Hello,

We build 1/12 scale on-road racing cars and need a slim digital steering servo for next season's chassis. The servos we can get now are too bulky for the space beside the battery. We expect to use 20,000 a year.

At 7.4 V we need 7.5 kg cm (0.74 N m) at stall and 60 degrees in 0.08 s. It must also hold 0.18 N m for as long as the driver asks. The horns are up to 20 mm long. We need at least 80 degrees each way from neutral, and the shaft must not run past its range when a crash forces the wheels.

The servo hangs between two posts, by four holes that pass our 4 mm sleeves, on a 42 x 7.5 mm pattern. Between the posts there is 39 mm for the body, not counting the lead's exit, and 17 mm across. Below the mounting face we have 23 mm. Please keep within 54 mm over the mounting ends and 37 mm from the base to the tip of the shaft. The complete servo should weigh no more than 32 g.

Our horns have the standard 25-tooth, 5.9 mm spline and an M3 centre screw. The shaft should be on the centre line, nearer to one end, with the lead leaving low at that end. The receiver is 170 mm away and takes the usual three-way plug with 2.54 mm pitch. It sends the standard servo pulse and supplies 6.0 to 8.4 V, at no more than 3 A.

We race in the dry, on carpet and asphalt, in air of up to 45 °C. Expect dust and hard knocks, but no water.

Kind regards

---

**What the steering asks for**

Stall is 0.74 N m, so a 20 mm horn pulls with 0.74 / 0.020 = 37 N. The speed is 60 / 0.08 = 750 deg/s. Holding 0.18 N m makes heat for as long as it lasts, in air of 45 °C. The tightest dimension is the 17 mm width, which limits the largest wheel.

**Motor and ratio**

I take a coreless motor, 12 mm across and 13 mm long, wound to order for 44,000 rpm unloaded and 4.0 mN m at 2.75 A on 7.4 V. The controller limits it to 2.5 A, below the receiver's 3 A, which leaves 4.0 x 2.5 / 2.75 = 3.6 mN m. Four meshes at about 90% each pass on 66%.

- Torque needs a ratio of at least 0.74 / (0.0036 x 0.66) = about 310.
- Speed allows at most 264,000 / 750 = 352.

Teeth of 39:8, 39:9, 39:9 and 31:9 give 315:1.

**Fitting 315:1 into a slim body**

| Choice | Option | At the brief's limits | Result |
|---|---|---|---|
| Reduction | Three meshes of 6.8:1 | Even with 8-tooth pinions, 54 teeth x 0.3 = 16.2 mm wheel + 1.8 mm of walls = 18.0 mm; 17 mm allowed | Too wide |
| | Four meshes | Largest tip diameter 12.7 mm | Chosen |
| Axes | Every gear on its own axis, in line | 29.0 mm of centres + 6.0 + 6.35 = 41.4 mm; 39 mm allowed | Too long |
| | Three compound gears on two pins | 14.9 mm from output to motor | Chosen |
| Motor | Lying | Saves 1 mm of height, needs a crown gear | Rejected |
| | Upright | Spur gears throughout | Chosen |
| Case | Nylon throughout | 1.5 mm wall round the motor adds 1.2 x 0.0015 / (0.3 x 0.00025) = 24 K | Rejected |
| | Aluminium throughout | Mouldings of about 4.8 g become 9.5 g; total 33 g | Too heavy |
| | Aluminium round the motor only | 28.5 g | Chosen |

Module 0.3 is the finest hob in our shop, which settles the first row.

Gears 1 and 3 share the middle pin, 7.95 mm from the output. Gear 2 runs on the end pin, 7.05 mm further on. That pin stands only 0.1 mm from the motor's axis in plan, so the deck carries it on a hood over the motor pinion. The output wheel clears the cover's wall by 0.15 mm where the wall is closest.

**Loads through the train at stall**

| Driven wheel | Torque | Tooth force | Face |
|---|---|---|---|
| First | 0.016 N m | 3 N | 0.9 mm |
| Second | 0.061 N m | 11 N | 1.1 mm |
| Third | 0.24 N m | 42 N | 1.7 mm |
| Output | 0.74 N m | 120 N | 3.1 mm |

The last mesh has module 0.4. Its 120 N on 3.1 mm, with a combined flank radius of 0.45 mm, gives about 1,800 MPa at the pitch point and about 2,000 MPa at the worst point of the flanks. Case-hardened steel bears up to 2,400 MPa for such short spells. The first mesh sees only 3 N, so I make it of brass; how brass wears on brass at up to about 50,000 rpm (unloaded on 8.4 V) isn't shown, and needs an endurance run before release.

In the three compound gears, the wheel is keyed and pressed on the cut-down tooth ends of its pinion. This needs no room for a key or screw.

**Carrying the output shaft**

The upper bearing is 6 x 10 x 2.5 mm and the lower one 3 x 7 x 2 mm, with their middles 12.25 mm apart. The horn puts 37 x 16.3 / 12.25 = 49 N on the upper bearing. The mesh's normal force adds 127 x 9.15 / 12.25 = 95 N, so the worst sum is 144 N. The shaft floats 0.2 mm between the bearings, so the case screws cannot preload them.

A fin under the output wheel meets two posts on the deck, 90 degrees each way. At stall it presses with 0.74 / 0.00455 = 163 N. An acetal coupler turns a 220 degree potentiometer below. Its 0.90 mm tang is tight in a 0.86 mm slot, so the feedback has no play there.

**Getting the heat out**

The controller limits a lasting stall to 0.65 A, which makes 0.65² x 2.7 ohm = 1.1 W in the winding; I allow 1.2 W. The can lies in a 12.1 mm bore, 0.05 mm from the aluminium. Over about 250 mm² that air gap costs about 9 K. The rises from winding to can and from case to air still have to be worked out.

**Materials and processes at 20,000 a year**

| Pieces | Material | Process | What it asks of the shape |
|---|---|---|---|
| Middle case | Aluminium 6061-T6 | Extruded, sawn, milled, black anodised | One section throughout; bore, board step and notch cut from the ends |
| Gear deck, gear cover | PA6-GF30 | Moulded, seats milled | Draft; 0.2 mm of stock a side in the bored seats |
| Bottom cover | PA6-GF30 | Moulded | Draft, all features along one pull |
| Output gear | 16MnCr5 | Metal injection moulded, hobbed, tapped, hardened, plated, ground | Spline moulded, as it is too fine for our hobs; grinding reliefs at both journals |
| Second and third wheels; all three compound-gear pinions | 16MnCr5 | Turned, hobbed, case-hardened | Wheels also broached; pinion bores sized before hardening |
| First wheel, motor pinion | Brass C360 | Turned, hobbed | Wheel also broached |
| Pin bushes | Brass C360 | Turned, knurled | Bore sized |
| Coupler | Acetal | Moulded | Socket on the core |
| Grommet | NBR | Moulded | Slot formed by a side core |
| Label, insulating pad | PET, foam | Die-cut | Flat |
| Board | FR4, four layers | Etched, placed, reflowed | Edges rest on the aluminium |

Our moulded seats wander by about 0.1 mm, while the meshes tolerate 0.05 mm. The deck's output and pin seats are therefore finished in one set-up, and so are the cover's. The motor's seat is hidden under the hood and needs a second set-up from below.

Motor, potentiometer, bearings, hardened pins, screws and the lead with its plug are bought.

**Board and wires**

The board lies flat beside the motor, under the potentiometer. Three 1.2 mm cores leave through the grommet at the shaft end; the lead is about 200 mm long. Two wires go to the motor. Three go to the potentiometer, with a loop of slack so that they can be soldered with the board outside the case.

**Putting it together and opening it**

1. Press the lower bearing and end pin into the deck, then screw the motor and potentiometer under it.
2. Lower the first gear 0.85 mm off its axis, slide it under the hood, and press the middle pin through it.
3. Add the second gear, third gear and output.
4. Lower the cover, with its bushes and upper bearing, over the shaft.
5. Slide the middle case over the motor, solder the lead and the potentiometer's wires to the board, fit board and grommet, then solder the motor's wires.
6. Close the base with four 1.6 x 22 mm screws, then stick on the label.

The same four screws open the case for service. They form their own threads in nylon, so they must be tightened gently. The first gear stays captive under the hood as long as its pin is pressed in.

**Check against the brief**

| Target | Verdict |
|---|---|
| 0.74 N m at 7.4 V | To be tested: 0.0036 x 315 x 0.66 = 0.75 N m, almost no margin |
| 0.08 s for 60 degrees | To be tested: 0.072 s calculated, before drag |
| 0.18 N m lasting, air at 45 °C | To be tested, board temperature too |
| 80 degrees each way | To be tested: the stops allow 90, but the angle for a given pulse is set in the firmware |
| No overrun in a crash | To be tested: the posts are nylon, and a crash can press harder than the 163 N of stall. That load must be worked out first; if the posts don't bear it, they must become metal |
| 39 mm between posts, 17 mm wide | Met: 35.0 and 15.1 mm |
| 23 mm below the mounting face | Met: 20.2 mm |
| 54 mm over the ends, 37 mm high | Met: 48.5 and 33.2 mm |
| 32 g | To be tested: 28.5 g is the design figure; the board's components, solder and grease are not in the model |
| 4 mm sleeves on 42 x 7.5 mm | To be tested on the sleeves: moulded positions can wander by 0.1 mm, so the gear cover's holes are 4.0 + 2 x 0.1 = 4.2 mm at their narrowest. Holes of 4.03 mm would be up to 0.17 mm too tight; in these the sleeves sit a little looser |
| 25-tooth spline, M3 screw | Drawn so: 25 teeth on 5.9 mm, thread 5 mm deep. To be tested with the horns, as the spline is sintered and plated |
| Shaft on centre line, lead low at its end | Met: shaft 10.5 mm from one end of the 35.0 mm body, lead 3.5 mm above the base at that end |
| 170 mm lead, three-way plug | Met: about 200 mm |
| Standard pulse, 6.0 to 8.4 V, at most 3 A | To be tested: reading the pulse and the 2.5 A limit both depend on the controller's firmware |
| Dust and hard knocks | To be tested; shaft and seams have no seals |

I accept these trade-offs:

- Play at the spline adds up to about 0.8 degrees.
- At 6.0 V the servo falls to about 6.5 kg cm and 0.09 s.
- The middle pin bends to an estimated 540 MPa at stall; hardened bearing steel yields only above about 1,500 MPa.
- There is no holding brake, so the shaft holds only under power.

design.py (build123d, millimetres) builds the pieces and their assembly, and ends with product, the parts list, where each made piece names the folder of its shop programs. Its other words: bodies: what moves as one, the first standing still; joins: how the copies of a body hold; joints: a tree, each at 0 in the pose drawn; stops: copies that meet at the end of a range; couples: gears, screws, belts and cables; cables: drawn only; order: each copy with the way it comes from, and how far; show: about six seconds of the product at work; in_place: wound, tied or threaded where it sits; yearly: how many are made in a year; spec: the ratings, loads, sizes and flows of such a product; drives: what moves each axis; tools: tool points with their payload; tolerances: datums, sizes and fits that matter, by piece. Part 1 of 2:

FILE: design.py
"""Slim digital steering servo for 1/12 on-road cars: 7.5 kg cm and 0.08 s per 60 degrees at 7.4 V."""

import math
from collections import namedtuple

from build123d import *


# Case: four layers on four long screws. Heights count from the base.
LENGTH, WIDTH, HEIGHT, CORNER = 35.0, 15.1, 29.5, 1.0
Z_CASE, Z_DECK, Z_COVER = 2.5, 15.4, 17.3
SCREW_X, SCREW_Y = 15.8, 5.8
SCREW_D, SCREW_HOLE, SCREW_PILOT = 1.6, 1.8, 1.35
LOW_HEAD, PAN_HEAD = (2.8, 0.8), (3.2, 1.3)
CASE_SCREW_L, MOTOR_SCREW_L, POT_SCREW_L = 22, 3, 4
SEAM, LEAD_IN, EDGE_BREAK = 0.15, 0.3, 0.15
DRAFT, CORE_DRAFT, LEAN = 1.0, 0.5, 2.0
GAP, PRESS, SNUG, RUN, FLOAT = 0.05, 0.03, 0.04, 0.04, 0.1

# Gear cover
COVER_WALL, COVER_POST = 0.9, 1.6
Z_EAR, EAR_T, EAR_SPAN = 20.2, 2.0, 48.5
MOUNT_X, MOUNT_Y, MOUNT_D, MOUNT_SLOT, MOUNT_BLEND = 42.0, 7.5, 4.1, 2.4, 2.0
MOUNT_BORE = 4.2  # the holes at their narrowest: 4 mm sleeves, and moulded positions that wander by 0.1
Z_SHOULDER, Z_LEDGE, Z_ROOF = 25.9, 28.8, 29.1
LEDGE_X0, LEDGE_X1, LEDGE_STEP = -10.2, 9.1, 0.6
ROOF_X0, ROOF_X1, ROOF_W, ROOF_SLOPE = -14.2, 13.4, 13.0, 60
BOSS_D, SHAFT_HOLE = 11.8, 6.4
FRAME_X, FRAME_L, FRAME_RIM, FRAME_R = 6.2, 8.6, 0.55, 0.4
LABEL_T, EDGE_ROUND, UPPER_SEAM = 0.15, 0.2, 0.1
PILOT_DEPTH, PILOT_ENTRY = 6.8, 2.0

# Gear train, 315:1, with the hobbed pinion and wheel of each mesh; teeth and pins run in grease
# Each mesh keeps a contact ratio of 1.3, and of 1.1 with its axes 0.05 too far apart; its backlash and the bores' play last until they are 0.05 too close.
# At stall the last mesh carries 120 N: about 400 MPa at the roots and 2000 MPa on the flanks, which the case bears to 2400 for such short spells.
Teeth = namedtuple("Teeth", "module count shift tip")
MOTOR_PINION, WHEEL_1 = Teeth(0.3, 8, 0.55, 3.24), Teeth(0.3, 39, -0.87, 11.75)
PINION_1, WHEEL_2 = Teeth(0.3, 9, 0.5, 3.5), Teeth(0.3, 39, -0.96, 11.67)
PINION_2, WHEEL_3 = PINION_1, WHEEL_2
PINION_3, OUTPUT_WHEEL = Teeth(0.4, 9, 0.5, 4.67), Teeth(0.4, 31, -0.62, 12.7)
MOTOR_CENTRES, PIN_CENTRES, OUTPUT_CENTRES = 6.95, 7.05, 7.95
PRESSURE_ANGLE, DEDENDUM, HOB_RADIUS, BACKLASH, TOOTH_EDGE = 20, 1.25, 0.38, 0.03, 0.1
FACE_1, FACE_2, FACE_3, OUTPUT_FACE, MOTOR_PINION_L = 0.9, 1.1, 1.7, 3.1, 1.4
GEAR_GAP, END_FLOAT, THRUST_D, THRUST_H = 0.3, 0.2, 2.2, 0.2

# Each wheel is keyed on the stubs of its pinion's teeth by a broached hole, and pressed on their lands; both are gauged after hardening
# The stubs are turned so low that their lands fill five eighths of the round and centre the wheel; at stall their flanks bear 55 MPa.
SMALL_SEAT, LARGE_SEAT, SEAT_PRESS, SEAT_BAND, FLANK_PRESS = 2.6, 3.5, 0.02, 0.008, 0.01
DISH_D, DISH_WALL, DISH_H = 5.8, 0.8, 1.8

# The gears turn on two pins, which are pressed into blind seats of the deck and are a push fit in the cover's brass bushes
# Their bores are sized by a round broach before the shallow case, as no reamer or hone is so small
# Hardened bores on hardened, ground pins bear the greased running: pressure times speed stays under 0.5 MPa m/s.
# At stall the middle pin bends to 540 MPa and lays 110 N on its bush. Backlash and the bores' play come to 0.8 degrees at the spline.
Bush = namedtuple("Bush", "pin outside length")
PIN_PLAY, PIN_PRESS, BUSH_PRESS = 0.03, 0.01, 0.02  # the play is that of a pinion before its wheel is pressed on
MID_PIN_HOLE, MID_PIN_L, MID_PIN_SEAT = 1.5, 12, 2.3
END_PIN_HOLE, END_PIN_L, END_PIN_SEAT = 1.2, 9, 1.2
MID_PIN_D, END_PIN_D = MID_PIN_HOLE + PIN_PRESS, END_PIN_HOLE + PIN_PRESS  # ground pins are sold in steps of 0.01
MID_BUSH, END_BUSH = Bush(MID_PIN_D, 3.0, 2.0), Bush(END_PIN_D, 2.5, 1.4)

# A moulded seat wanders by more than these fine teeth bear, so the deck's gear seats are finished in one set-up, as are the cover's
# Where the cover is off the deck, all three axes lean alike
SEAT_STOCK, BORED_POSITION, DRILLED_POSITION, TURNED_OVER_POSITION = 0.2, 0.03, 0.04, 0.05
X_OUT = -7.0
X_MID = X_OUT + OUTPUT_CENTRES
X_END = X_MID + PIN_CENTRES
X_MOTOR = X_MID + MOTOR_CENTRES

# Gear deck, inside
Z_MOTOR, Z_FLOOR = 14.9, 16.2
LIP_T, LIP_H, TRAY_FILLET = 0.8, 0.8, 0.3
WAIST_W, WAIST_X0, WAIST_X1 = 12.6, -2.5, 10.2
HOOD_W, HOOD_BORE, HOOD_NOSE, HOOD_JAMB, HOOD_BACK, HOOD_R, HOOD_FLOOR = 5.3, 3.7, 3.5, 0.9, 3.2, 1.5, 0.6
PIN_BOSS, PIN_PAD, TUCK = 3.6, 2.6, 0.85
DECK_BORE, DECK_WALL, POT_BOSS = 5.8, 1.0, 3.2
POST_Y, POST_W, POST_H = 3.8, 2.6, 2.6

# The gears' levels, each from the one below
Z_WHEEL_1 = Z_FLOOR + END_FLOAT
Z_GEAR_1 = Z_WHEEL_1 + DISH_H
Z_HOOD = Z_WHEEL_1 + FACE_1 + GEAR_GAP
Z_MID_PIN, Z_END_PIN = Z_GEAR_1 - MID_PIN_SEAT, Z_HOOD + HOOD_FLOOR
Z_GEAR_2 = Z_END_PIN + END_PIN_SEAT
Z_GEAR_3 = Z_GEAR_2 + FACE_2 + GEAR_GAP
Z_OUTPUT_WHEEL = Z_GEAR_3 + FACE_3 + GEAR_GAP
Z_GEAR_TOP = Z_OUTPUT_WHEEL + OUTPUT_FACE
Z_COLLAR, Z_BUSH = Z_GEAR_TOP + FLOAT, Z_GEAR_TOP + END_FLOAT
Z_UPPER = Z_COLLAR + END_FLOAT

Pinion = namedtuple("Pinion", "teeth length pin seat hub collar")
FIRST_PINION = Pinion(PINION_1, Z_GEAR_3 - Z_GEAR_1, MID_PIN_D, SMALL_SEAT, FACE_1, THRUST_H)
SECOND_PINION = Pinion(PINION_2, Z_GEAR_TOP - Z_GEAR_2, END_PIN_D, SMALL_SEAT, FACE_2, 0)
THIRD_PINION = Pinion(PINION_3, Z_GEAR_TOP - Z_GEAR_3, MID_PIN_D, LARGE_SEAT, FACE_3, 0)

# Ball bearings MR106 and 618/3; the output floats 0.2 between them, so the case screws cannot preload them
Bearing = namedtuple("Bearing", "bore outside width")
UPPER, LOWER, RING_T = Bearing(6, 10, 2.5), Bearing(3, 7, 2), 0.5
Z_LOWER = Z_FLOOR - LOWER.width

# Output: standard 25T servo spline with an M3 horn screw
SPLINE_TEETH, SPLINE_D, SPLINE_ROOT, SPLINE_LAND, SPLINE_L, SPLINE_EDGE = 25, 5.9, 5.35, 0.14, 3.4, 0.45
Z_TIP = 33.2
HORN_SCREW, HORN_PITCH, HORN_THREAD, HORN_HOLE, HORN_SINK = 3, 0.5, 5.0, 6.0, 3.5
NECK_D, COLLAR_D, NECK_R, RELIEF_W, RELIEF_T = 3.8, 6.8, 0.3, 0.4, 0.05  # shoulders to the bearings' abutment sizes, each with a grinding relief
STOP_W, STOP_REACH, Z_STOP, TRAVEL = 1.5, 5.3, 16.6, 90

# Motor, potentiometer and coupler
MOTOR_D, MOTOR_L, MOTOR_SHAFT, MOTOR_KNURL, MOTOR_SHAFT_L = 12.0, 13.0, 1.0, 1.02, 2.5
MOTOR_PILOT, MOTOR_PILOT_H, MOTOR_PILOT_PLAY, MOTOR_SCREWS, MOTOR_THREAD = 5.0, 0.5, 0.01, 8.8, 2.2
CAN_WALL, CAN_FRONT, CAN_CAP, COIL_T, COIL_DISC, AIR_GAP = 0.5, 2.6, 1.0, 0.4, 0.8, 0.2
MOTOR_TAB, MOTOR_TAB_X, MOTOR_TAB_Y = (1.8, 1.2, 0.2), -1.5, 3.2
CHIP_L, CHIP_W, CHIP_T = 1.6, 0.8, 0.5  # standard size 0603
Z_POT, POT_D, POT_H, POT_PILOT_H, POT_PILOT_PLAY = 10.8, 8.0, 3.4, 0.6, 0.02
POT_LUG_T, POT_SCREWS, POT_ANGLE = 0.6, 11.2, 45
POT_SHAFT, POT_FLAT, POT_SHAFT_L = 2.5, 0.5, 2.3
POT_TAB, POT_TAB_PITCH, Z_POT_TAB = (1.5, 0.8, 0.2), 1.4, 8.1
COUPLER_D, COUPLER_H, COUPLER_FLOOR = 4.2, 2.6, 0.8
TANG_W, TANG_T, TANG_H = 1.9, 0.9, 1.8
Z_COUPLER = Z_LOWER - FLOAT - COUPLER_H

# Middle case and bottom cover
END_WALL, SIDE_WALL, CASE_POST, CASE_FILLET = 1.2, 1.55, 1.75, 0.5
BAY_X1, CRADLE_D, CRADLE_STOCK = 2.5, 12.1, 0.2
RECESS_R, RECESS_H, BASE_EDGE, DIMPLE_D, DIMPLE_H = 1.7, 1.2, 0.2, 2.4, 0.2
FLOOR_T, BASE_WALL, RIB_T, RIB_L, RIB_PITCH, RIB_GAP = 0.9, 1.3, 1.2, 1.0, 10.0, 0.15

# Board, and the foam pad that bears on its transistors and keeps it up against the step
BOARD_X, BOARD_L, BOARD_W, BOARD_T, BOARD_R, BOARD_PLAY, Z_BOARD = -6.1, 15.4, 12.7, 0.8, 1.1, 0.1, 4.1
WIRE_PAD_X, LEAD_PAD_PITCH, MOTOR_PAD_X = -12.2, 1.5, -1.1
PAD_L, PAD_W, PAD_T = 7.0, 10.0, 3.0

# Lead, grommet and plug (JR type, three sockets at 2.54 for 0.64 square pins)
LEAD_D, MOTOR_WIRE, POT_WIRE = 1.2, 0.7, 0.5
Z_LEAD, Z_LOOP = Z_BOARD - LEAD_D / 2, 12.5
NOTCH_H = 2.5  # squeezes the rubber round the lead by a fifth
NECK_W, NECK_H, FLANGE_W, FLANGE_H, FLANGE_T, NOSE_W, NOSE_H, NOSE_L, GROMMET_R = 5.2, 2.8, 6.4, 3.6, 0.8, 5.8, 3.0, 2.7, 0.8
PLUG_L, PLUG_W, PLUG_H, PLUG_PITCH, PLUG_KEY = 14.0, 7.9, 2.6, 2.54, 0.6
SOCKET_L, SOCKET_W, SOCKET_PIN, PLUG_FRONT, PLUG_MOUTH = 10.5, 1.7, 0.64, 1.0, 1.0
WINDOW_X, WINDOW_L, GRIP_L, GRIP_H = 5.5, 2.5, 4.5, 0.4
HANK_X, HANK_Y, HANK_ANGLE, PLUG_X = -18.5, 29.0, 52, -23.5
TIE_D, TIE_WIRE, TIE_TURNS = 7.8, 1.5, 3

UP = (Align.CENTER, Align.CENTER, Align.MIN)
DOWN = (Align.CENTER, Align.CENTER, Align.MAX)


def level(z):
    return Plane.XY.offset(z)


def under(z):
    """A level seen from below, for what is drawn downward."""
    return Plane((0, 0, z), x_dir=(1, 0, 0), z_dir=(0, 0, -1))


def polar(radius, angle):
    return radius * math.cos(angle), radius * math.sin(angle)


def rise(length, degrees):
    return length * math.tan(math.radians(degrees))


def case_screws():
    return [(i * SCREW_X, j * SCREW_Y) for i in (-1, 1) for j in (-1, 1)]


def motor_screws():
    return [(X_MOTOR, j * MOTOR_SCREWS / 2) for j in (-1, 1)]


def pot_screws():
    x, y = polar(POT_SCREWS / 2, math.radians(POT_ANGLE))
    return [(X_OUT + i * x, i * y) for i in (-1, 1)]


def pin_seats():
    """The deck's two: x, level of the mouth, diameter and depth."""
    return [(X_MID, Z_GEAR_1, MID_PIN_HOLE, MID_PIN_SEAT), (X_END, Z_GEAR_2, END_PIN_HOLE, END_PIN_SEAT)]


def root_diameter(teeth):
    return teeth.module * (teeth.count + 2 * teeth.shift - 2 * DEDENDUM)


def broach_pilot(pinion):
    return round(root_diameter(pinion.teeth) + FLOAT, 2)


def tooth_outline(teeth, thinning=BACKLASH / 2):
    """Teeth as the hob leaves them, a little past the blank's rim: involute flanks on trochoid roots."""
    m, alpha, pitch = teeth.module, math.radians(PRESSURE_ANGLE), 2 * math.pi / teeth.count
    rolling, corner, tip = m * teeth.count / 2, m * HOB_RADIUS, teeth.tip / 2 + m / 20
    depth = m * (DEDENDUM - teeth.shift) - corner
    land = math.pi * m / 4 + thinning / 2 - (m * DEDENDUM - corner) * math.tan(alpha) - corner / math.cos(alpha)

    def root(slope):
        along = depth / math.tan(slope)
        x, y = along + corner * math.cos(slope), rolling - depth - corner * math.sin(slope)
        return math.hypot(x, y), pitch / 2 - math.atan2(x, y) - (land - along) / rolling

    def involute(radius):
        at = math.acos(rolling * math.cos(alpha) / radius)
        thick = math.pi / 2 + 2 * teeth.shift * math.tan(alpha) - thinning / m
        return radius, thick / teeth.count + math.tan(alpha) - alpha - math.tan(at) + at

    flank = [root(math.radians(slope)) for slope in (90, 70, 52, 38, 28, PRESSURE_ANGLE)]
    (floor, foot), form = flank[0], flank[-1][0]
    flank += [involute(form + (tip - form) * k / 5) for k in range(1, 6)]
    crest = flank[-1][1]
    with BuildSketch() as outline:
        with BuildLine():
            for k in range(teeth.count):
                c = k * pitch
                Spline([polar(r, c - half) for r, half in flank])
                Line(polar(tip, c - crest), polar(tip, c + crest))
                Spline([polar(r, c + half) for r, half in reversed(flank)])
                Line(polar(floor, c + foot), polar(floor, c + pitch - foot))
        make_face()
    return outline.sketch


def splined_hole(pinion):
    """The broached hole of the wheel that sits on this pinion."""
    with BuildSketch() as hole:
        add(tooth_outline(pinion.teeth, BACKLASH / 2 + FLANK_PRESS))
        Circle((pinion.seat - SEAT_PRESS) / 2, mode=Mode.INTERSECT)
        Circle(broach_pilot(pinion) / 2)
    return hole.sketch


def spline_outline():
    pitch, tip, root = 2 * math.pi / SPLINE_TEETH, SPLINE_LAND / SPLINE_D, SPLINE_LAND / SPLINE_ROOT
    tooth = [(SPLINE_ROOT, root - pitch / 2), (SPLINE_D, -tip), (SPLINE_D, tip), (SPLINE_ROOT, pitch / 2 - root)]
    with BuildSketch() as outline:
        Polygon(*[polar(d / 2, k * pitch + a) for k in range(SPLINE_TEETH) for d, a in tooth], align=None)
    return outline.sketch


def blind_seat(diameter, depth, lead_in, stock=0.0):
    """What is cut for a flat-floored seat, from its chamfered mouth on z = 0 downward; stock stays on its wall."""
    with BuildPart() as seat:
        with BuildSketch(Plane.XZ):
            Polygon((0, 0), (0, -depth), (diameter / 2 - stock, -depth), (diameter / 2 - stock, -lead_in - stock), (diameter / 2 + lead_in, 0), align=None)
        revolve(axis=Axis.Z)
    return seat.part


def corner_posts(radius):
    """The four corners of the case, each rounded about its screw."""
    side = 8
    with BuildSketch() as posts:
        with GridLocations(2 * (SCREW_X - radius) + side, 2 * (SCREW_Y - radius) + side, 2, 2):
            RectangleRounded(side, side, radius)
    return posts.sketch


def room_outline(wall, post):
    """The inside of a moulded layer: within its wall and between its corner posts."""
    with BuildSketch() as room:
        Rectangle(LENGTH - 2 * wall, WIDTH - 2 * wall)
        add(corner_posts(post), mode=Mode.SUBTRACT)
    return room.sketch


def case_outline(gap=0.0):
    """The void of the aluminium extrusion: board bay, motor cradle and end pocket."""
    end, side = LENGTH / 2 - END_WALL - gap, WIDTH / 2 - SIDE_WALL - gap
    post_x, post_y, right = SCREW_X - CASE_POST - gap, SCREW_Y - CASE_POST - gap, (Align.MIN, Align.CENTER)
    with BuildSketch() as void:
        Rectangle(2 * end, 2 * post_y)
        with Locations((-post_x, 0)):
            Rectangle(post_x + BAY_X1 - gap, 2 * side, align=right)
        with Locations((X_MOTOR, 0)):
            Circle(CRADLE_D / 2 - CRADLE_STOCK - gap)
        fillet(void.vertices().group_by(Axis.X)[1].sort_by(Axis.Y)[1:3], CASE_POST - CASE_FILLET)
        fillet([v for v in void.vertices() if abs(v.X) > end - GAP or abs(v.Y) > side - GAP], CASE_FILLET)
    return void.sketch


def side_outline(wall=0.0):
    """The gear cover from the side: shoulders, ramps and ledge."""
    end, top, shoulder = LENGTH / 2, Z_LEDGE - wall, Z_SHOULDER - wall
    with BuildSketch(Plane.XZ) as side:
        Polygon((-end, Z_COVER), (end, Z_COVER), (end, shoulder), (LEDGE_X1 - wall, top - LEDGE_STEP), (LEDGE_X1 - wall, top), (LEDGE_X0, top), (-end, shoulder), align=None)
    return side.sketch


def roof_block(top, wall=0.0):
    """The raised roof with its sloping ends, or with a wall the room under it."""
    with BuildPart() as roof:
        for z in (Z_SHOULDER - 1.5 * wall, top):
            with BuildSketch(level(z)), Locations(((ROOF_X0 + ROOF_X1) / 2, 0)):
                run = rise(Z_ROOF - z, 90 - ROOF_SLOPE) - wall / math.sin(math.radians(ROOF_SLOPE))
                Rectangle(ROOF_X1 - ROOF_X0 + 2 * run, ROOF_W + 2 * rise(Z_ROOF - z, LEAN) - 2 * wall)
        loft(ruled=True)
    return roof.part


def cover_room():
    """What the gear cover's core forms, before seats and bosses."""
    ceiling = Z_LEDGE - COVER_WALL
    with BuildPart() as headroom:
        extrude(side_outline(COVER_WALL), WIDTH, both=True)
        add(roof_block(ceiling, COVER_WALL))
    with BuildPart() as room:
        with BuildSketch(level(Z_COVER)):
            add(room_outline(COVER_WALL, COVER_POST))
        extrude(amount=Z_ROOF - Z_COVER, taper=DRAFT)
        add(headroom.part, mode=Mode.INTERSECT)
    return room.part


def ear_plate():
    """Both ears, each with two open mounting holes."""
    with BuildPart() as plate:
        with BuildSketch() as ears:
            RectangleRounded(EAR_SPAN, WIDTH, CORNER)
            with GridLocations(MOUNT_X, MOUNT_Y, 2, 2):
                Circle(MOUNT_D / 2 - rise(EAR_T / 2, LEAN), mode=Mode.SUBTRACT)
            with GridLocations(EAR_SPAN, MOUNT_Y, 2, 2):
                Rectangle(EAR_SPAN - MOUNT_X, MOUNT_SLOT - rise(EAR_T, LEAN), mode=Mode.SUBTRACT)
            fillet([v for v in ears.vertices() if MOUNT_X / 2 < abs(v.X) < EAR_SPAN / 2 - CORNER - 0.1], MOUNT_BLEND)
        extrude(amount=EAR_T, taper=LEAN)
        fillet(plate.edges().group_by(Axis.Z)[-1], EDGE_ROUND)
        # The outline's holes are opened to the sleeves' size, with the same draft
        with GridLocations(MOUNT_X, MOUNT_Y, 2, 2):
            Cone(MOUNT_BORE / 2, MOUNT_BORE / 2 + rise(EAR_T, LEAN), EAR_T, align=UP, mode=Mode.SUBTRACT)
    return plate.part


def make_gear_cover(stock=0.0):
    """With stock, the cover as moulded, before its seats are finished."""
    ceiling, seat_top = Z_LEDGE - COVER_WALL, Z_UPPER + UPPER.width
    with BuildPart() as roof:
        add(roof_block(Z_ROOF))
        fillet(roof.edges().filter_by_position(Axis.Z, Z_SHOULDER + GAP, HEIGHT), EDGE_ROUND)
    with BuildPart() as cover:
        # Body with its edges rounded over shoulders and ledges, skirt, roof and ears
        with BuildSketch(level(Z_EAR)) as plan:
            RectangleRounded(LENGTH, WIDTH, CORNER)
        extrude(amount=Z_ROOF - Z_EAR, taper=LEAN)
        extrude(side_outline(), WIDTH, both=True, mode=Mode.INTERSECT)
        fillet([e for e in cover.edges().filter_by_position(Axis.Z, Z_SHOULDER, HEIGHT) if abs(e.center().Y) > ROOF_W / 2 or abs(e.center().X) > SCREW_X], EDGE_ROUND)
        extrude(plan.sketch, Z_COVER - Z_EAR)
        add(roof.part)
        with Locations(level(Z_EAR)):
            add(ear_plate())
        # Boss round the shaft, and the label's frame
        with BuildSketch(level(Z_ROOF - EDGE_ROUND)):
            with Locations((X_OUT, 0)):
                Circle(BOSS_D / 2)
            with Locations((FRAME_X, 0)):
                Rectangle(FRAME_L, ROOF_W + 2 * rise(EDGE_ROUND, LEAN))
        extrude(amount=HEIGHT - Z_ROOF + EDGE_ROUND, taper=LEAN)
        fillet(cover.edges().group_by(Axis.Z)[-1], EDGE_BREAK)
        with BuildSketch(under(HEIGHT)), Locations((FRAME_X, 0)):
            RectangleRounded(FRAME_L - 2 * FRAME_RIM, ROOF_W - 2 * FRAME_RIM, FRAME_R)
        extrude(amount=HEIGHT - Z_ROOF, taper=LEAN, mode=Mode.SUBTRACT)
        # Gear room with bearing housing and bush bosses
        add(cover_room(), mode=Mode.SUBTRACT)
        with BuildSketch(under(ceiling + FLOAT)), Locations((X_OUT, 0)):
            Circle(UPPER.outside / 2 + COVER_WALL)
        extrude(amount=ceiling + FLOAT - Z_UPPER, taper=DRAFT)
        with BuildSketch(under(ceiling + FLOAT)):
            for x, seat in ((X_MID, MID_BUSH), (X_END, END_BUSH)):
                with Locations((x, 0)):
                    Circle(seat.outside / 2 + COVER_WALL)
            with Locations(((X_MID + X_END) / 2, 0)):
                Rectangle(X_END - X_MID, 2 * COVER_WALL)
        extrude(amount=ceiling + FLOAT - Z_UPPER, taper=DRAFT)
        # Shaft hole, and the bearing seat, relieved over the inner ring
        bore, relief = (UPPER.outside - PRESS) / 2, UPPER.outside / 2 - 1.5 * RING_T
        with BuildSketch(Plane.XZ), Locations((X_OUT, 0)):
            Polygon((0, Z_UPPER), (bore + FLOAT, Z_UPPER), (bore - stock, Z_UPPER + LEAD_IN * (1 + stock / FLOAT)), (bore - stock, seat_top),
                    (relief, seat_top), (relief, seat_top + FLOAT), (SHAFT_HOLE / 2, seat_top + FLOAT), (SHAFT_HOLE / 2, HEIGHT), (0, HEIGHT), align=None)
        revolve(axis=Axis((X_OUT, 0, 0), (0, 0, 1)), mode=Mode.SUBTRACT)
        # Blind bush seats
        for x, seat in ((X_MID, MID_BUSH), (X_END, END_BUSH)):
            with Locations(under(Z_UPPER)), Locations((x, 0)):
                add(blind_seat(seat.outside - BUSH_PRESS, Z_BUSH + seat.length - Z_UPPER, EDGE_BREAK, stock), mode=Mode.SUBTRACT)
        # Stepped pilots for the case screws
        with Locations(level(Z_COVER)), Locations(*case_screws()):
            Cylinder(SCREW_HOLE / 2, PILOT_ENTRY, align=UP, mode=Mode.SUBTRACT)
            Cylinder(SCREW_PILOT / 2, PILOT_DEPTH, align=UP, mode=Mode.SUBTRACT)
    return cover.part


def make_gear_deck(stock=0.0):
    """With stock, the deck as moulded, before its seats are finished."""
    waist = (WAIST_X0 + WAIST_X1) / 2
    with BuildPart() as deck:
        # The band that shows between cover and case
        with BuildSketch(level(Z_DECK)):
            RectangleRounded(LENGTH, WIDTH, CORNER)
        extrude(amount=Z_COVER - Z_DECK)
        chamfer(deck.edges().group_by(Axis.Z)[-1], UPPER_SEAM)
        # Spigot into the case, and a lip into the cover at each end of the tray
        with BuildSketch(level(Z_DECK)):
            add(case_outline(2 * GAP))
        extrude(amount=Z_MOTOR - Z_DECK)
        with BuildSketch(level(Z_COVER)):
            add(room_outline(COVER_WALL + GAP, COVER_POST + GAP))
        extrude(amount=LIP_H, taper=4 * DRAFT)
        with BuildSketch(level(Z_FLOOR)):
            add(room_outline(COVER_WALL + GAP + LIP_T, COVER_POST + GAP + LIP_T))
            with Locations((waist, 0)):
                Rectangle(WAIST_X1 - WAIST_X0, WAIST_W)
        extrude(amount=Z_COVER + LIP_H - Z_FLOOR, mode=Mode.SUBTRACT)
        fillet(deck.edges().filter_by_position(Axis.Z, Z_FLOOR - GAP, Z_FLOOR + GAP), TRAY_FILLET)
        with Locations((waist, 0, Z_COVER)):
            Box(WAIST_X1 - WAIST_X0, WIDTH, LIP_H, align=UP, mode=Mode.SUBTRACT)
        # Two stop posts, clear of the first wheel on its way in
        post_x = X_OUT + STOP_W / 2 - rise(Z_STOP - Z_FLOOR, CORE_DRAFT)
        with BuildSketch(level(Z_FLOOR)):
            with Locations((post_x, 0)), GridLocations(0, 2 * POST_Y + POST_W, 1, 2):
                Rectangle(WAIST_X0 - post_x, POST_W, align=(Align.MIN, Align.CENTER))
            with Locations((X_MID - TUCK, 0)):
                Circle(WHEEL_1.tip / 2 + END_FLOAT, mode=Mode.SUBTRACT)
        extrude(amount=POST_H, taper=CORE_DRAFT)
        # The middle pin's boss, which rises into the first wheel's dish
        with BuildSketch(level(Z_FLOOR)), Locations((X_MID, 0)):
            Circle(PIN_BOSS / 2)
        extrude(amount=Z_GEAR_1 - Z_FLOOR, taper=2 * DRAFT)
        # The hood over the motor pinion, which carries the end pin
        with BuildSketch(level(Z_FLOOR)) as hood:
            with Locations((X_MOTOR - HOOD_JAMB, 0)):
                Rectangle(HOOD_JAMB + HOOD_BACK, HOOD_W, align=(Align.MIN, Align.CENTER))
            fillet(hood.vertices().group_by(Axis.X)[-1], HOOD_R)
            with Locations((X_MOTOR, 0)):
                Circle(HOOD_NOSE / 2)
        extrude(amount=Z_GEAR_2 - FLOAT - Z_FLOOR, taper=CORE_DRAFT)
        with Locations((X_END, 0, Z_GEAR_2)):
            Cylinder(PIN_PAD / 2, FLOAT, align=DOWN)
        add(hood_window(), mode=Mode.SUBTRACT)
        with Locations(under(Z_MOTOR)), Locations((X_MOTOR, 0)):
            add(blind_seat(MOTOR_PILOT + MOTOR_PILOT_PLAY, MOTOR_PILOT_H + FLOAT, EDGE_BREAK, stock), mode=Mode.SUBTRACT)
        # Bearing housing and the potentiometer's stand
        with BuildSketch(under(Z_MOTOR)), Locations((X_OUT, 0)):
            Circle(LOWER.outside / 2 + DECK_WALL)
        extrude(amount=Z_MOTOR - Z_LOWER + DECK_WALL, taper=DRAFT)
        with BuildSketch(under(Z_MOTOR)), Locations((X_OUT, 0)):
            Circle(DECK_BORE / 2 + DECK_WALL)
        extrude(amount=Z_MOTOR - Z_POT, taper=DRAFT)
        with BuildSketch(under(Z_MOTOR)), Locations((X_OUT, 0)):
            SlotCenterToCenter(POT_SCREWS, POT_BOSS, rotation=-POT_ANGLE)
        extrude(amount=Z_MOTOR - Z_POT, taper=DRAFT)
        with Locations((X_OUT, 0, Z_FLOOR)):
            add(blind_seat(LOWER.outside - PRESS, LOWER.width, EDGE_BREAK, stock), mode=Mode.SUBTRACT)
        with Locations(under(Z_POT)), Locations((X_OUT, 0)):
            add(blind_seat(DECK_BORE, Z_LOWER - Z_POT, FLOAT, stock), mode=Mode.SUBTRACT)
        # Blind pin seats, drilled from the solid, and screw holes
        if not stock:
            for x, z, diameter, depth in pin_seats():
                with Locations((x, 0, z)):
                    add(blind_seat(diameter, depth, EDGE_BREAK), mode=Mode.SUBTRACT)
        with Locations(level(Z_POT)), Locations(*pot_screws()):
            Cylinder(SCREW_PILOT / 2, POT_SCREW_L, align=UP, mode=Mode.SUBTRACT)
        with Locations(level(Z_MOTOR)), Locations(*case_screws(), *motor_screws()):
            Cylinder(SCREW_HOLE / 2, Z_COVER - Z_MOTOR, align=UP, mode=Mode.SUBTRACT)
    return deck.part


def hood_window():
    """The room for the motor pinion, up through the floor; it opens the hood toward the first wheel."""
    with BuildPart() as window:
        with BuildSketch(level(Z_MOTOR)), Locations((X_MOTOR, 0)):
            Circle(HOOD_BORE / 2)
        extrude(amount=Z_HOOD - Z_MOTOR, taper=CORE_DRAFT)
    return window.part


def make_middle_case():
    with BuildPart() as case:
        with BuildSketch(level(Z_CASE)):
            RectangleRounded(LENGTH, WIDTH, CORNER)
        extrude(amount=Z_DECK - Z_CASE)
        chamfer(case.edges().group_by(Axis.Z)[0] + case.edges().group_by(Axis.Z)[-1], SEAM)
        # Void, bored motor cradle and the step that takes the board
        with BuildSketch(level(Z_CASE)):
            add(case_outline())
        extrude(amount=Z_DECK - Z_CASE, mode=Mode.SUBTRACT)
        with Locations((X_MOTOR, 0, Z_DECK)):
            CounterSinkHole(CRADLE_D / 2, CRADLE_D / 2 + LEAD_IN, Z_DECK - Z_CASE, 90)
        with BuildSketch(level(Z_CASE)), Locations((BOARD_X, 0)):
            RectangleRounded(BOARD_L + 2 * BOARD_PLAY, BOARD_W + 2 * BOARD_PLAY, BOARD_R + BOARD_PLAY)
        extrude(amount=Z_BOARD + BOARD_T - Z_CASE, mode=Mode.SUBTRACT)
        # Grommet notch and screw holes
        with Locations((-LENGTH / 2, 0, Z_LEAD)):
            Box(4 * END_WALL, NECK_W, NOTCH_H, mode=Mode.SUBTRACT)
        with Locations(level(Z_DECK)), Locations(*case_screws()):
            Hole(SCREW_HOLE / 2)
    return case.part


def make_bottom_cover():
    side = WIDTH / 2 - BASE_WALL
    with BuildPart() as base:
        with BuildSketch(under(Z_CASE)):
            RectangleRounded(LENGTH, WIDTH, CORNER)
        extrude(amount=Z_CASE, taper=DRAFT)
        fillet(base.edges().group_by(Axis.Z)[0], BASE_EDGE)
        # Corner recesses for the screw heads
        with BuildSketch(level(RECESS_H)):
            add(corner_posts(RECESS_R))
        extrude(amount=-RECESS_H, mode=Mode.SUBTRACT)
        # The dimple in the middle of the base
        Cone(DIMPLE_D / 2, DIMPLE_D / 2 - DIMPLE_H, DIMPLE_H, align=UP, mode=Mode.SUBTRACT)
        # Tray
        with BuildSketch(under(Z_CASE)):
            add(room_outline(BASE_WALL, RECESS_R + LIP_T))
        extrude(amount=Z_CASE - FLOOR_T, taper=DRAFT, mode=Mode.SUBTRACT)
        fillet(base.faces().filter_by_position(Axis.Z, FLOOR_T - GAP, FLOOR_T + GAP).edges(), TRAY_FILLET)
        # Four ribs stop the board from below and locate the cover across, two keys locate it along
        with BuildSketch(level(FLOOR_T)):
            with Locations((BOARD_X, 0)), GridLocations(RIB_PITCH, 2 * (side + GAP) - RIB_L, 2, 2):
                Rectangle(RIB_T, RIB_L)
            with Locations((LENGTH / 2 - BASE_WALL + GAP - RIB_L / 2, 0)), GridLocations(0, NECK_W - RIB_T, 1, 2):
                Rectangle(RIB_L, RIB_T)
        extrude(amount=Z_BOARD - RIB_GAP - FLOOR_T, taper=2 * DRAFT)
        # Grommet notch and screw holes
        with Locations((-LENGTH / 2, 0, Z_LEAD)):
            Box(4 * END_WALL, NECK_W, NOTCH_H, mode=Mode.SUBTRACT)
        with Locations(level(Z_CASE)), Locations(*case_screws()):
            Hole(SCREW_HOLE / 2)
    return base.part


def journal_profile(bearing, shoulder, end):
    """A ground journal from its shoulder, through the relief, to its end: (radius, z)."""
    radius, way = bearing.bore / 2, math.copysign(1, end - shoulder)
    return [(radius - RELIEF_T, shoulder), (radius - RELIEF_T, shoulder + way * (RELIEF_W - RELIEF_T)), (radius, shoulder + way * RELIEF_W), (radius, end)]


def make_output_gear(stock=0.0):
    """Wheel, stop fin, journals and spline in one piece; with stock, the blank as sintered, before its teeth are hobbed."""
    # The blank is metal-moulded, as no hob is fine enough for the spline
    spline_foot, rim, neck_top = Z_TIP - SPLINE_L, OUTPUT_WHEEL.tip / 2, NECK_D / 2 + rise(Z_OUTPUT_WHEEL - Z_FLOOR, CORE_DRAFT)
    low, high = journal_profile(LOWER, Z_FLOOR, Z_LOWER + EDGE_BREAK), journal_profile(UPPER, Z_COLLAR, spline_foot)
    if stock:
        low, high = ([(side[-1][0] + stock, z) for _, z in (side[0], side[-1])] for side in (low, high))
    with BuildPart() as spline:
        with BuildSketch(level(spline_foot)):
            add(spline_outline())
        extrude(amount=SPLINE_L)
        with BuildSketch(Plane.XZ):
            Polygon((SPLINE_D / 2 - SPLINE_EDGE, Z_TIP), (SPLINE_D / 2 + SPLINE_EDGE, Z_TIP - 2 * SPLINE_EDGE), (SPLINE_D / 2 + SPLINE_EDGE, Z_TIP), align=None)
        revolve(axis=Axis.Z, mode=Mode.SUBTRACT)
    with BuildPart() as gear:
        with BuildSketch(Plane.XZ) as blank:
            Polygon((0, Z_LOWER), (low[-1][0] - EDGE_BREAK, Z_LOWER), *reversed(low), (NECK_D / 2, Z_FLOOR), (neck_top, Z_OUTPUT_WHEEL),
                    (rim - TOOTH_EDGE, Z_OUTPUT_WHEEL), (rim, Z_OUTPUT_WHEEL + TOOTH_EDGE), (rim, Z_GEAR_TOP), (COLLAR_D / 2, Z_GEAR_TOP), (COLLAR_D / 2, Z_COLLAR),
                    *high, (0, spline_foot), align=None)
            fillet(blank.vertices().sort_by_distance((neck_top, Z_OUTPUT_WHEEL, 0))[0], NECK_R)
        revolve(axis=Axis.Z)
        if not stock:
            with BuildSketch(level(Z_LOWER)):
                add(tooth_outline(OUTPUT_WHEEL))
            extrude(amount=Z_TIP - Z_LOWER, mode=Mode.INTERSECT)
        add(spline.part)
        # Stop fin under the wheel
        with BuildSketch(level(Z_STOP)):
            Circle(STOP_REACH)
            Rectangle(2 * STOP_REACH, STOP_W, align=(Align.MAX, Align.CENTER), mode=Mode.INTERSECT)
        extrude(amount=Z_OUTPUT_WHEEL - Z_STOP, taper=-CORE_DRAFT)
        # Drive slot, tight on the coupler's tang so that the feedback has no play
        with BuildSketch(level(Z_LOWER)):
            SlotOverall(TANG_W + 2 * GAP, TANG_T - SNUG)
        extrude(amount=TANG_H + FLOAT, mode=Mode.SUBTRACT)
        with Locations((0, 0, Z_TIP)):
            if stock:
                Hole((HORN_SCREW - HORN_PITCH) / 2 - 2 * stock, HORN_HOLE - 1)
            else:
                CounterSinkHole(HORN_SCREW / 2, HORN_SINK / 2, HORN_THREAD, 90)
                Hole((HORN_SCREW - HORN_PITCH) / 2, HORN_HOLE)
    return gear.part


def toothed_rim(teeth, z0, z1):
    """The outside of a turned blank between two levels, with the ends of its teeth chamfered: (radius, z)."""
    rim = teeth.tip / 2
    return [(rim - TOOTH_EDGE, z0), (rim, z0 + TOOTH_EDGE), (rim, z1 - TOOTH_EDGE), (rim - TOOTH_EDGE, z1)]


def hobbed(profile, teeth):
    """A blank turned to the profile, and hobbed."""
    with BuildPart() as part:
        with BuildSketch(Plane.XZ):
            Polygon(*profile, align=None)
        revolve(axis=Axis.Z)
        extrude(tooth_outline(teeth), max(z for _, z in profile), mode=Mode.INTERSECT)
    return part.part


def flat_wheel(teeth, pinion):
    with BuildPart() as wheel:
        add(hobbed([(0, 0), *toothed_rim(teeth, 0, pinion.hub), (0, pinion.hub)], teeth))
        extrude(splined_hole(pinion), pinion.hub, mode=Mode.SUBTRACT)
    return wheel.part


def seated_pinion(size):
    """Its teeth are turned down to a seat for the wheel on z = 0. The bore's lead-in is at the end where the pin enters: at the thrust collar, if it has one."""
    seat, top, bore = size.seat / 2, size.length - size.collar, (size.pin + PIN_PLAY) / 2
    collar = [(THRUST_D / 2, top), (THRUST_D / 2, size.length)] if size.collar else []
    with BuildPart() as pinion:
        add(hobbed([(0, 0), (seat - TOOTH_EDGE, 0), (seat, TOOTH_EDGE), (seat, size.hub), *toothed_rim(size.teeth, size.hub, top), *collar, (0, size.length)], size.teeth))
        with Locations(level(size.length) if size.collar else under(0)):
            CounterSinkHole(bore, bore + TOOTH_EDGE, size.length, 90)
    return pinion.part


def make_first_wheel():
    """Dished over the middle pin's boss."""
    room, outside, top = DISH_D / 2, DISH_D / 2 + DISH_WALL, DISH_H + FIRST_PINION.hub
    with BuildPart() as wheel:
        add(hobbed([(0, DISH_H), (room, DISH_H), (room, 0), *toothed_rim(WHEEL_1, 0, FACE_1), (outside, FACE_1), (outside, top), (0, top)], WHEEL_1))
        extrude(splined_hole(FIRST_PINION), top, mode=Mode.SUBTRACT)
    return wheel.part


def make_first_pinion():
    """The third gear stands on its thrust collar."""
    return seated_pinion(FIRST_PINION)


def make_second_wheel():
    return flat_wheel(WHEEL_2, SECOND_PINION)


def make_second_pinion():
    return seated_pinion(SECOND_PINION)


def make_third_wheel():
    return flat_wheel(WHEEL_3, THIRD_PINION)


def make_third_pinion():
    return seated_pinion(THIRD_PINION)


def make_motor_pinion():
    with BuildPart() as pinion:
        add(hobbed([(0, 0), *toothed_rim(MOTOR_PINION, 0, MOTOR_PINION_L), (0, MOTOR_PINION_L)], MOTOR_PINION))
        with Locations(under(0)):
            CounterSinkHole(MOTOR_SHAFT / 2, MOTOR_SHAFT / 2 + TOOTH_EDGE, MOTOR_PINION_L, 90)
    return pinion.part


def bush(size):
    # Knurled outside, with its thrust face on z = 0
    with BuildPart() as part:
        Cylinder(size.outside / 2, size.length, align=UP)
        chamfer(part.edges().filter_by(GeomType.CIRCLE), EDGE_BREAK)
        with Locations(under(0)):
            CounterSinkHole(size.pin / 2, size.pin / 2 + EDGE_BREAK, size.length, 90)
    return part.part


def make_middle_bush():
    return bush(MID_BUSH)


def make_end_bush():
    return bush(END_BUSH)


def flatted(diameter, flat):
    with BuildSketch() as section:
        Circle(diameter / 2)
        with Locations((diameter / 2 - flat, 0)):
            Rectangle(diameter, diameter, align=(Align.MIN, Align.CENTER), mode=Mode.SUBTRACT)
    return section.sketch


def make_coupler():
    with BuildPart() as coupler:
        with BuildSketch():
            Circle(COUPLER_D / 2)
        extrude(amount=COUPLER_H, taper=DRAFT)
        with BuildSketch(level(COUPLER_H)):
            SlotOverall(TANG_W, TANG_T)
        extrude(amount=TANG_H)
        chamfer(coupler.edges().group_by(Axis.Z)[-1], EDGE_BREAK)
        extrude(flatted(POT_SHAFT, POT_FLAT + SNUG), COUPLER_H - COUPLER_FLOOR, mode=Mode.SUBTRACT)
    return coupler.part


def make_grommet():
    """Its origin is where the lead leaves the case."""
    with BuildPart() as grommet:
        with BuildSketch(Plane.YZ):
            RectangleRounded(NECK_W, NECK_H, LEAD_IN)
        extrude(amount=END_WALL)
        with BuildSketch(Plane.YZ.offset(END_WALL), Plane.YZ.offset(-FLANGE_T)):
            RectangleRounded(FLANGE_W, FLANGE_H, GROMMET_R)
        extrude(amount=FLANGE_T)
        with BuildSketch(Plane((-FLANGE_T, 0, 0), x_dir=(0, 1, 0), z_dir=(-1, 0, 0))):
            RectangleRounded(NOSE_W, NOSE_H, GROMMET_R)
        extrude(amount=NOSE_L, taper=LEAN)
        fillet(grommet.edges().group_by(Axis.X)[0], LEAD_IN)
        with BuildSketch(Plane.YZ):
            SlotOverall(3 * LEAD_D, LEAD_D)
        extrude(amount=2 * NOSE_L, both=True, mode=Mode.SUBTRACT)
    return grommet.part


def sheet(length, width, radius, thickness):
    with BuildPart() as part:
        with BuildSketch():
            RectangleRounded(length, width, radius)
        extrude(amount=thickness)
    return part.part


def make_board():
    return sheet(BOARD_L, BOARD_W, BOARD_R, BOARD_T)


def make_insulating_pad():
    return sheet(PAD_L, PAD_W, CORNER, PAD_T)


def make_label():
    return sheet(FRAME_L - 2 * (FRAME_RIM + FLOAT), ROOF_W - 2 * (FRAME_RIM + FLOAT), FRAME_R, LABEL_T)


# Bought parts


def make_motor_stator():
    with BuildPart() as can:
        Cylinder(MOTOR_D / 2, MOTOR_L, align=DOWN)
        fillet(can.edges().filter_by(GeomType.CIRCLE), LEAD_IN)
        Cylinder(MOTOR_PILOT / 2, MOTOR_PILOT_H, align=UP)
        with Locations((MOTOR_TAB_X, 0, -MOTOR_L)), GridLocations(0, 2 * MOTOR_TAB_Y, 1, 2):
            Box(*MOTOR_TAB, align=DOWN)
        # Room for the winding, between the can and the magnet that stands inside it
        inside, floor = MOTOR_D / 2 - CAN_WALL, CAN_CAP - MOTOR_L
        magnet, shoulder = inside - COIL_T - 2 * AIR_GAP, floor + COIL_DISC + 2 * AIR_GAP
        with BuildSketch(Plane.XZ):
            Polygon((0, floor), (inside, floor), (inside, -CAN_FRONT), (magnet, -CAN_FRONT), (magnet, shoulder), (0, shoulder), align=None)
        revolve(axis=Axis.Z, mode=Mode.SUBTRACT)
        with Locations((0, 0, MOTOR_PILOT_H)):
            Hole((MOTOR_SHAFT + RUN) / 2)
        with GridLocations(0, MOTOR_SCREWS, 1, 2):
            Hole(SCREW_D / 2, MOTOR_THREAD)
    return can.part


def make_motor_rotor():
    """Shaft, commutator disc and self-supporting winding. The shaft's rear end shows in the cap, for the anvil when the pinion is pressed on flush."""
    coil, disc = MOTOR_D / 2 - CAN_WALL - AIR_GAP, CAN_CAP - MOTOR_L + AIR_GAP
    with BuildPart() as rotor:
        with Locations((0, 0, MOTOR_SHAFT_L)):
            Cylinder(MOTOR_SHAFT / 2, MOTOR_SHAFT_L + MOTOR_L - FLOAT, align=DOWN)
            Cylinder(MOTOR_KNURL / 2, MOTOR_PINION_L, align=DOWN)
        chamfer(rotor.edges().sort_by(Axis.Z)[-1], FLOAT)
        with Locations((0, 0, disc)):
            Cylinder(coil, COIL_DISC, align=UP)
            add(ring(2 * (coil - COIL_T), 2 * coil, -CAN_FRONT - AIR_GAP - disc))
    return rotor.part


def make_suppression_capacitor():
    # Soldered from a brush tab to the rim of the motor's can
    with BuildPart() as chip:
        Box(CHIP_W, CHIP_L, CHIP_T, align=DOWN)
    return chip.part


def make_potentiometer():
    # A servo maker's special with two lugs, which no catalogue lists
    with BuildPart() as pot:
        Cylinder(POT_D / 2, POT_H, align=DOWN)
        chamfer(pot.edges().sort_by(Axis.Z)[0], LEAD_IN)
        with BuildSketch():
            SlotCenterToCenter(POT_SCREWS, POT_BOSS, rotation=POT_ANGLE)
            with PolarLocations(POT_SCREWS / 2, 2, POT_ANGLE):
                Circle(SCREW_HOLE / 2, mode=Mode.SUBTRACT)
        extrude(amount=-POT_LUG_T)
        Cylinder((DECK_BORE - POT_PILOT_PLAY) / 2, POT_PILOT_H, align=UP)
        with Locations((-POT_D / 2 - POT_TAB[0] / 4, 0, Z_POT_TAB - Z_POT)), GridLocations(0, POT_TAB_PITCH, 1, 3):
            Box(*POT_TAB)
        with Locations((0, 0, POT_PILOT_H)):
            Hole((POT_SHAFT + RUN) / 2, POT_H)
    return pot.part


def make_potentiometer_shaft():
    shoulder = Z_COUPLER - Z_POT
    with BuildPart() as shaft:
        with Locations((0, 0, shoulder)):
            Cylinder(POT_SHAFT / 2, POT_H, align=DOWN)
        with BuildSketch(level(shoulder)):
            add(flatted(POT_SHAFT, POT_FLAT))
        extrude(amount=POT_SHAFT_L - shoulder)
        chamfer(shaft.edges().group_by(Axis.Z)[-1], EDGE_BREAK)
    return shaft.part


def ring(bore, outside, width):
    with BuildPart() as part:
        Cylinder(outside / 2, width, align=UP)
        Cylinder(bore / 2, width, align=UP, mode=Mode.SUBTRACT)
    return part.part


def make_inner_ring(bearing):
    return ring(bearing.bore, bearing.bore + 2 * RING_T, bearing.width)


def make_outer_ring(bearing):
    # The balls and their cage are drawn as one ring
    with BuildPart() as outer:
        add(ring(bearing.outside - 2 * RING_T, bearing.outside, bearing.width))
        with Locations((0, 0, LEAD_IN)):
            add(ring(bearing.bore + 2 * RING_T + RUN, bearing.outside - RING_T, bearing.width - 2 * LEAD_IN))
    return outer.part


def make_pin(diameter, length):
    with BuildPart() as pin:
        Cylinder(diameter / 2, length, align=UP)
        chamfer(pin.edges().filter_by(GeomType.CIRCLE), diameter / 10)
    return pin.part


def make_screw(length, head, pointed):
    """With a cross recess; a pointed one forms its own thread in a pilot of 0.85 diameters."""
    across, height = head
    with BuildPart() as screw:
        Cylinder(across / 2, height, align=UP)
        fillet(screw.edges().sort_by(Axis.Z)[-1], height / 2)
        Cylinder(SCREW_D / 2, length, align=DOWN)
        chamfer(screw.edges().sort_by(Axis.Z)[0], SCREW_D * (0.3 if pointed else 0.12))
        for plane in (Plane.XZ, Plane.YZ):
            with BuildSketch(plane), Locations((0, height)):
                Trapezoid(0.6 * across, 0.8 * height, 60, rotation=180, align=(Align.CENTER, Align.MIN))
            extrude(amount=across / 16, both=True, mode=Mode.SUBTRACT)
    return screw.part


def make_plug_housing():
    """Lies on z = 0, its mouth at x = 0 and the lead toward +x."""
    with BuildPart() as plug:
        Box(PLUG_L, PLUG_W, PLUG_H, align=(Align.MIN, Align.CENTER, Align.MIN))
        chamfer(plug.edges().filter_by(Axis.X).group_by(Axis.Z)[0], PLUG_KEY)
        with Locations((PLUG_L, 0, PLUG_H)):
            Box(GRIP_L, PLUG_W, GRIP_H, align=(Align.MAX, Align.CENTER, Align.MIN))
        with Locations((0, 0, PLUG_H / 2)), GridLocations(0, PLUG_PITCH, 1, 3):
            Box(2 * PLUG_FRONT, PLUG_MOUTH, PLUG_MOUTH, mode=Mode.SUBTRACT)
            with Locations((PLUG_FRONT, 0)):
                Box(PLUG_L, SOCKET_W, SOCKET_W, align=(Align.MIN, Align.CENTER, Align.CENTER), mode=Mode.SUBTRACT)
            with Locations((WINDOW_X, 0)):
                Box(WINDOW_L, SOCKET_W - LEAD_IN, PLUG_H, align=UP, mode=Mode.SUBTRACT)
    return plug.part


def make_plug_socket():
    along = (Align.MIN, Align.CENTER, Align.CENTER)
    with BuildPart() as socket:
        Box(SOCKET_L, SOCKET_W, SOCKET_W, align=along)
        Box(SOCKET_L / 2, SOCKET_PIN, SOCKET_PIN, align=along, mode=Mode.SUBTRACT)
        with Locations(Plane.YZ.offset(SOCKET_L)):
            Hole(LEAD_D / 2, SOCKET_L / 3)
    return socket.part


def make_twist_tie():
    """Wound round the folded lead, about z."""
    pitch = TIE_WIRE + FLOAT
    with BuildPart() as tie:
        with BuildLine():
            turns = Helix(pitch, TIE_TURNS * pitch, TIE_D / 2, center=(0, 0, -TIE_TURNS * pitch / 2))
        with BuildSketch(Plane(turns @ 0, z_dir=turns % 0)):
            Circle(TIE_WIRE / 2)
        sweep(path=turns, is_frenet=True)
    return tie.part


# The lead stands on edge behind the case, folded twice and tied
HANK = Location((HANK_X, HANK_Y, 0), HANK_ANGLE)
Z_KNOT = (TIE_D + TIE_WIRE) / 2
PLUG = HANK * Location((PLUG_X, PLUG_H / 2 - LEAD_D / 2, PLUG_W / 2), (90, 0, 0))

def lead_core(k):
    """Points and directions along core k (-1 signal, 0 plus, 1 minus), from its pad to its socket."""
    def on(x, y, z, heading):
        return (HANK * Location((x, y, z))).position, Vector(1, 0, 0).rotate(Axis.Z, HANK_ANGLE + heading)

    def knot(place, heading):
        ends = (-2.5, 2.5) if heading == 0 else (2.5, -2.5)
        return [on(x, place * LEAD_D, Z_KNOT - k * LEAD_D, heading) for x in ends]

    def bight(*stations):
        return [on(x, y, (2 - k) * LEAD_D, heading) for x, y, heading in stations]

    out, inside, nose = Vector(-1, 0, 0), -LENGTH / 2 + END_WALL + FLANGE_T, -LENGTH / 2 - FLANGE_T - NOSE_L
    return [(Vector(WIRE_PAD_X, k * LEAD_PAD_PITCH, Z_LEAD), out), (Vector(inside, k * LEAD_D, Z_LEAD), out), (Vector(nose, k * LEAD_D, Z_LEAD), out),
            (Vector(-26 + 0.8 * k * LEAD_D, 6, Z_LEAD - 0.6 * k * LEAD_D), Vector(0, 1, 0)), *bight((-12, -4.5, 10)),
            *knot(-1.5, 0), *bight((17, -6.5, 0), (23.5, 0, 90), (17, 6, 180)),
            *knot(1.5, 180), *bight((-10, 9.5, 150), (-16.5, 6.5, -90), (-12, 2.2, -10)),
            *knot(0.5, 0), *bight((16.5, 4.6, 0), (21.5, 0, -90), (16.5, -4.6, 180)), *knot(-0.5, 180),
            *[on(PLUG_X + x, -LEAD_D / 2, PLUG_W / 2 - k * PLUG_PITCH, 180) for x in (PLUG_L, PLUG_FRONT + SOCKET_L - 1)]]


def motor_wire(side):
    low = Z_MOTOR - MOTOR_L - MOTOR_TAB[2] - MOTOR_WIRE / 2
    stations = [(MOTOR_PAD_X - MOTOR_WIRE, Z_BOARD - MOTOR_WIRE / 2), (X_MOTOR - MOTOR_D / 2 + 1, low), (X_MOTOR + MOTOR_TAB_X, low)]
    return [((x, side * MOTOR_TAB_Y, z), (1, 0, 0)) for x, z in stations]


def pot_wire(k):
    """With a loop of slack, so that it is soldered with the board outside the case."""
    tab, pad, radius = Z_POT_TAB + (POT_TAB[2] + POT_WIRE) / 2, Z_BOARD + BOARD_T + POT_WIRE / 2, 3 * POT_WIRE
    x = X_OUT - POT_D / 2 - LEAD_IN
    out, back, up, down = (-1, 0, 0), (1, 0, 0), (0, 0, 1), (0, 0, -1)
    stations = [(x, tab, out), (x - radius, tab + radius, up), (x - radius, Z_LOOP, up), (x - 2 * radius, Z_LOOP + radius, out), (x - 3 * radius, Z_LOOP, down),
                (x - 3 * radius, pad + radius + LEAD_IN, down), (x - 2 * radius, pad + LEAD_IN, back), (WIRE_PAD_X, pad, back)]
    return [((x, k * POT_TAB_PITCH, z), way) for x, z, way in stations]


def cable(diameter, finish, way):
    return {"d": diameter, "finish": finish, "through": [["case", list(point), list(direction)] for point, direction in way]}


if __name__ == "__main__":
    FLIP = (180, 0, 0)
    case_screw, pot_screw = make_screw(CASE_SCREW_L, LOW_HEAD, True), make_screw(POT_SCREW_L, LOW_HEAD, True)
    motor_screw, socket, capacitor = make_screw(MOTOR_SCREW_L, PAN_HEAD, False), make_plug_socket(), make_suppression_capacitor()
    chip_y = MOTOR_TAB_Y + (MOTOR_TAB[1] + CHIP_L) / 2
    assembly = Compound(children=[
        Location() * make_middle_case(),  # Middle case-1
        Location() * make_gear_deck(),  # Gear deck-1
        Location() * make_gear_cover(),  # Gear cover-1
        Location() * make_bottom_cover(),  # Bottom cover-1
        *[Location((x, y, RECESS_H), FLIP) * case_screw for x, y in case_screws()],  # Case screw
        Location((FRAME_X, 0, Z_ROOF)) * make_label(),  # Label-1
        Location((X_OUT, 0, 0)) * make_output_gear(),  # Output gear-1
        Location((X_OUT, 0, Z_UPPER)) * make_inner_ring(UPPER),  # Upper bearing inner ring-1
        Location((X_OUT, 0, Z_UPPER)) * make_outer_ring(UPPER),  # Upper bearing outer ring-1
        Location((X_OUT, 0, Z_LOWER)) * make_inner_ring(LOWER),  # Lower bearing inner ring-1
        Location((X_OUT, 0, Z_LOWER)) * make_outer_ring(LOWER),  # Lower bearing outer ring-1
        Location((X_MID, 0, Z_WHEEL_1)) * make_first_wheel(),  # First wheel-1
        Location((X_MID, 0, Z_GEAR_1)) * make_first_pinion(),  # First pinion-1
        Location((X_END, 0, Z_GEAR_2)) * make_second_wheel(),  # Second wheel-1
        Location((X_END, 0, Z_GEAR_2)) * make_second_pinion(),  # Second pinion-1
        Location((X_MID, 0, Z_GEAR_3)) * make_third_wheel(),  # Third wheel-1
        Location((X_MID, 0, Z_GEAR_3)) * make_third_pinion(),  # Third pinion-1
        Location((X_MID, 0, Z_MID_PIN)) * make_pin(MID_PIN_D, MID_PIN_L),  # Middle pin-1
        Location((X_END, 0, Z_END_PIN)) * make_pin(END_PIN_D, END_PIN_L),  # End pin-1
        Location((X_MID, 0, Z_BUSH)) * make_middle_bush(),  # Middle bush-1
        Location((X_END, 0, Z_BUSH)) * make_end_bush(),  # End bush-1
        Location((X_MOTOR, 0, Z_MOTOR)) * make_motor_stator(),  # Motor stator-1
        Location((X_MOTOR, 0, Z_MOTOR)) * make_motor_rotor(),  # Motor rotor-1
        Location((X_MOTOR, 0, Z_MOTOR + MOTOR_SHAFT_L - MOTOR_PINION_L), 180 / MOTOR_PINION.count) * make_motor_pinion(),  # Motor pinion-1
        *[Location((X_MOTOR + MOTOR_TAB_X, side * chip_y, Z_MOTOR - MOTOR_L)) * capacitor for side in (-1, 1)],  # Suppression capacitor
        *[Location((x, y, Z_FLOOR)) * motor_screw for x, y in motor_screws()],  # Motor screw
        Location((X_OUT, 0, Z_POT)) * make_potentiometer(),  # Potentiometer-1
        Location((X_OUT, 0, Z_POT)) * make_potentiometer_shaft(),  # Potentiometer shaft-1
        Location((X_OUT, 0, Z_COUPLER)) * make_coupler(),  # Coupler-1
        *[Location((x, y, Z_POT - POT_LUG_T), FLIP) * pot_screw for x, y in pot_screws()],  # Potentiometer screw
        Location((BOARD_X, 0, Z_BOARD)) * make_board(),  # Board-1
        Location((BOARD_X, 0, FLOOR_T)) * make_insulating_pad(),  # Insulating pad-1
        Location((-LENGTH / 2, 0, Z_LEAD)) * make_grommet(),  # Grommet-1
        PLUG * make_plug_housing(),  # Plug housing-1
        *[PLUG * Location((PLUG_FRONT, k * PLUG_PITCH, PLUG_H / 2)) * socket for k in (-1, 0, 1)],  # Plug socket
        HANK * Location((0, 0, Z_KNOT), (0, 90, 0)) * make_twist_tie(),  # Twist tie-1
    ])


def copies(name, count):
    return [f"{name}-{k + 1}" for k in range(count)]


def hinge(name, x, z, **more):
    return {"name": name, "type": "hinge", "on": "case", "moves": name, "at": [x, 0, z], "axis": [0, 0, 1], **more}


def mesh(follows, drive, pinion, wheel, between):
    return {"follows": follows, "drive": drive, "ratio": -wheel.count / pinion.count, "between": between}


def tapping_screw(length, finish):
    return {"bought": f"thread-forming screw for plastics {SCREW_D} x {length}, low pan head, cross recess PH0", "material": "bolt steel 23MnB4", "finish": finish,
            "threads": [{"male": True, "d": SCREW_D, "pitch": -0.6, "from": [0, 0, 0], "to": [0, 0, -length]}]}


def seats_in_line(*seats):
    """Seats (x, lower end, position tolerance), held to the face where deck and cover meet and to the first two of them."""
    features = [{"at": [x, 0, z + 2 * LEAD_IN], "position": zone} for x, z, zone in seats]
    return {"datums": [[0, (COVER_WALL - WIDTH) / 2, Z_COVER], *(seat["at"] for seat in features[:2])], "features": features}


def gauged_press(name, pinion, hub=0.0):
    """The bands of a pinion's seat and of its wheel's hole, which begins at the level hub."""
    seat = {"at": [0, 0, pinion.hub / 2], "d": pinion.seat, "size": [-SEAT_BAND, 0]}
    hole = {"at": [0, 0, hub + pinion.hub / 2], "d": pinion.seat - SEAT_PRESS, "size": [0, SEAT_BAND]}
    return {f"{name} pinion": {"features": [seat]}, f"{name} wheel": {"features": [hole]}}


def put(names, way, travel):
    return {"put": names, "from": way, "travel": travel}


def wheel_on_pinion(name):
    return {"group": name, "steps": [{"put": [f"{name} wheel-1"]}, put([f"{name} pinion-1"], ABOVE, 4)]}


ABOVE, BELOW = [0, 0, 1], [0, 0, -1]
STALL = 0.74  # N m at 7.4 V
NYLON, GEAR_STEEL, BRASS = "PA6-GF30", "case-hardening steel 16MnCr5", "brass C360"
MOTOR = "coreless DC motor 12 x 13, wound to order for 7.4 V, 44000 rpm, 4.0 mN m and 2.75 A at stall, knurled shaft"
POT = "rotary potentiometer 5 kOhm linear, 220 degrees, with flatted shaft"
UPPER_NAME, LOWER_NAME = "ball bearing MR106 6 x 10 x 2.5", "ball bearing 618/3, open, 3 x 7 x 2"
PLUG_NAME = "servo plug JR type, 3-way 2.54 mm, 3 A, crimped on its lead"

product = {
    "name": "Digital RC steering servo",
    "yearly": 20000,
    "pieces": {
        "Middle case": {"folder": "middle_case", "material": "aluminium 6061-T6", "finish": "black anodised"},
        "Gear deck": {"folder": "gear_deck", "material": NYLON, "finish": "#2b2c2e plastic"},
        "Gear cover": {"folder": "gear_cover", "material": NYLON, "finish": "#2b2c2e plastic"},
        "Bottom cover": {"folder": "bottom_cover", "material": NYLON, "finish": "#2b2c2e plastic"},
        "Label": {"folder": "label", "material": "PET", "finish": "#38393a plastic"},
        "Output gear": {"folder": "output_gear", "material": GEAR_STEEL, "finish": "nickel"},
        "First wheel": {"folder": "first_wheel", "material": BRASS, "finish": "brass"},
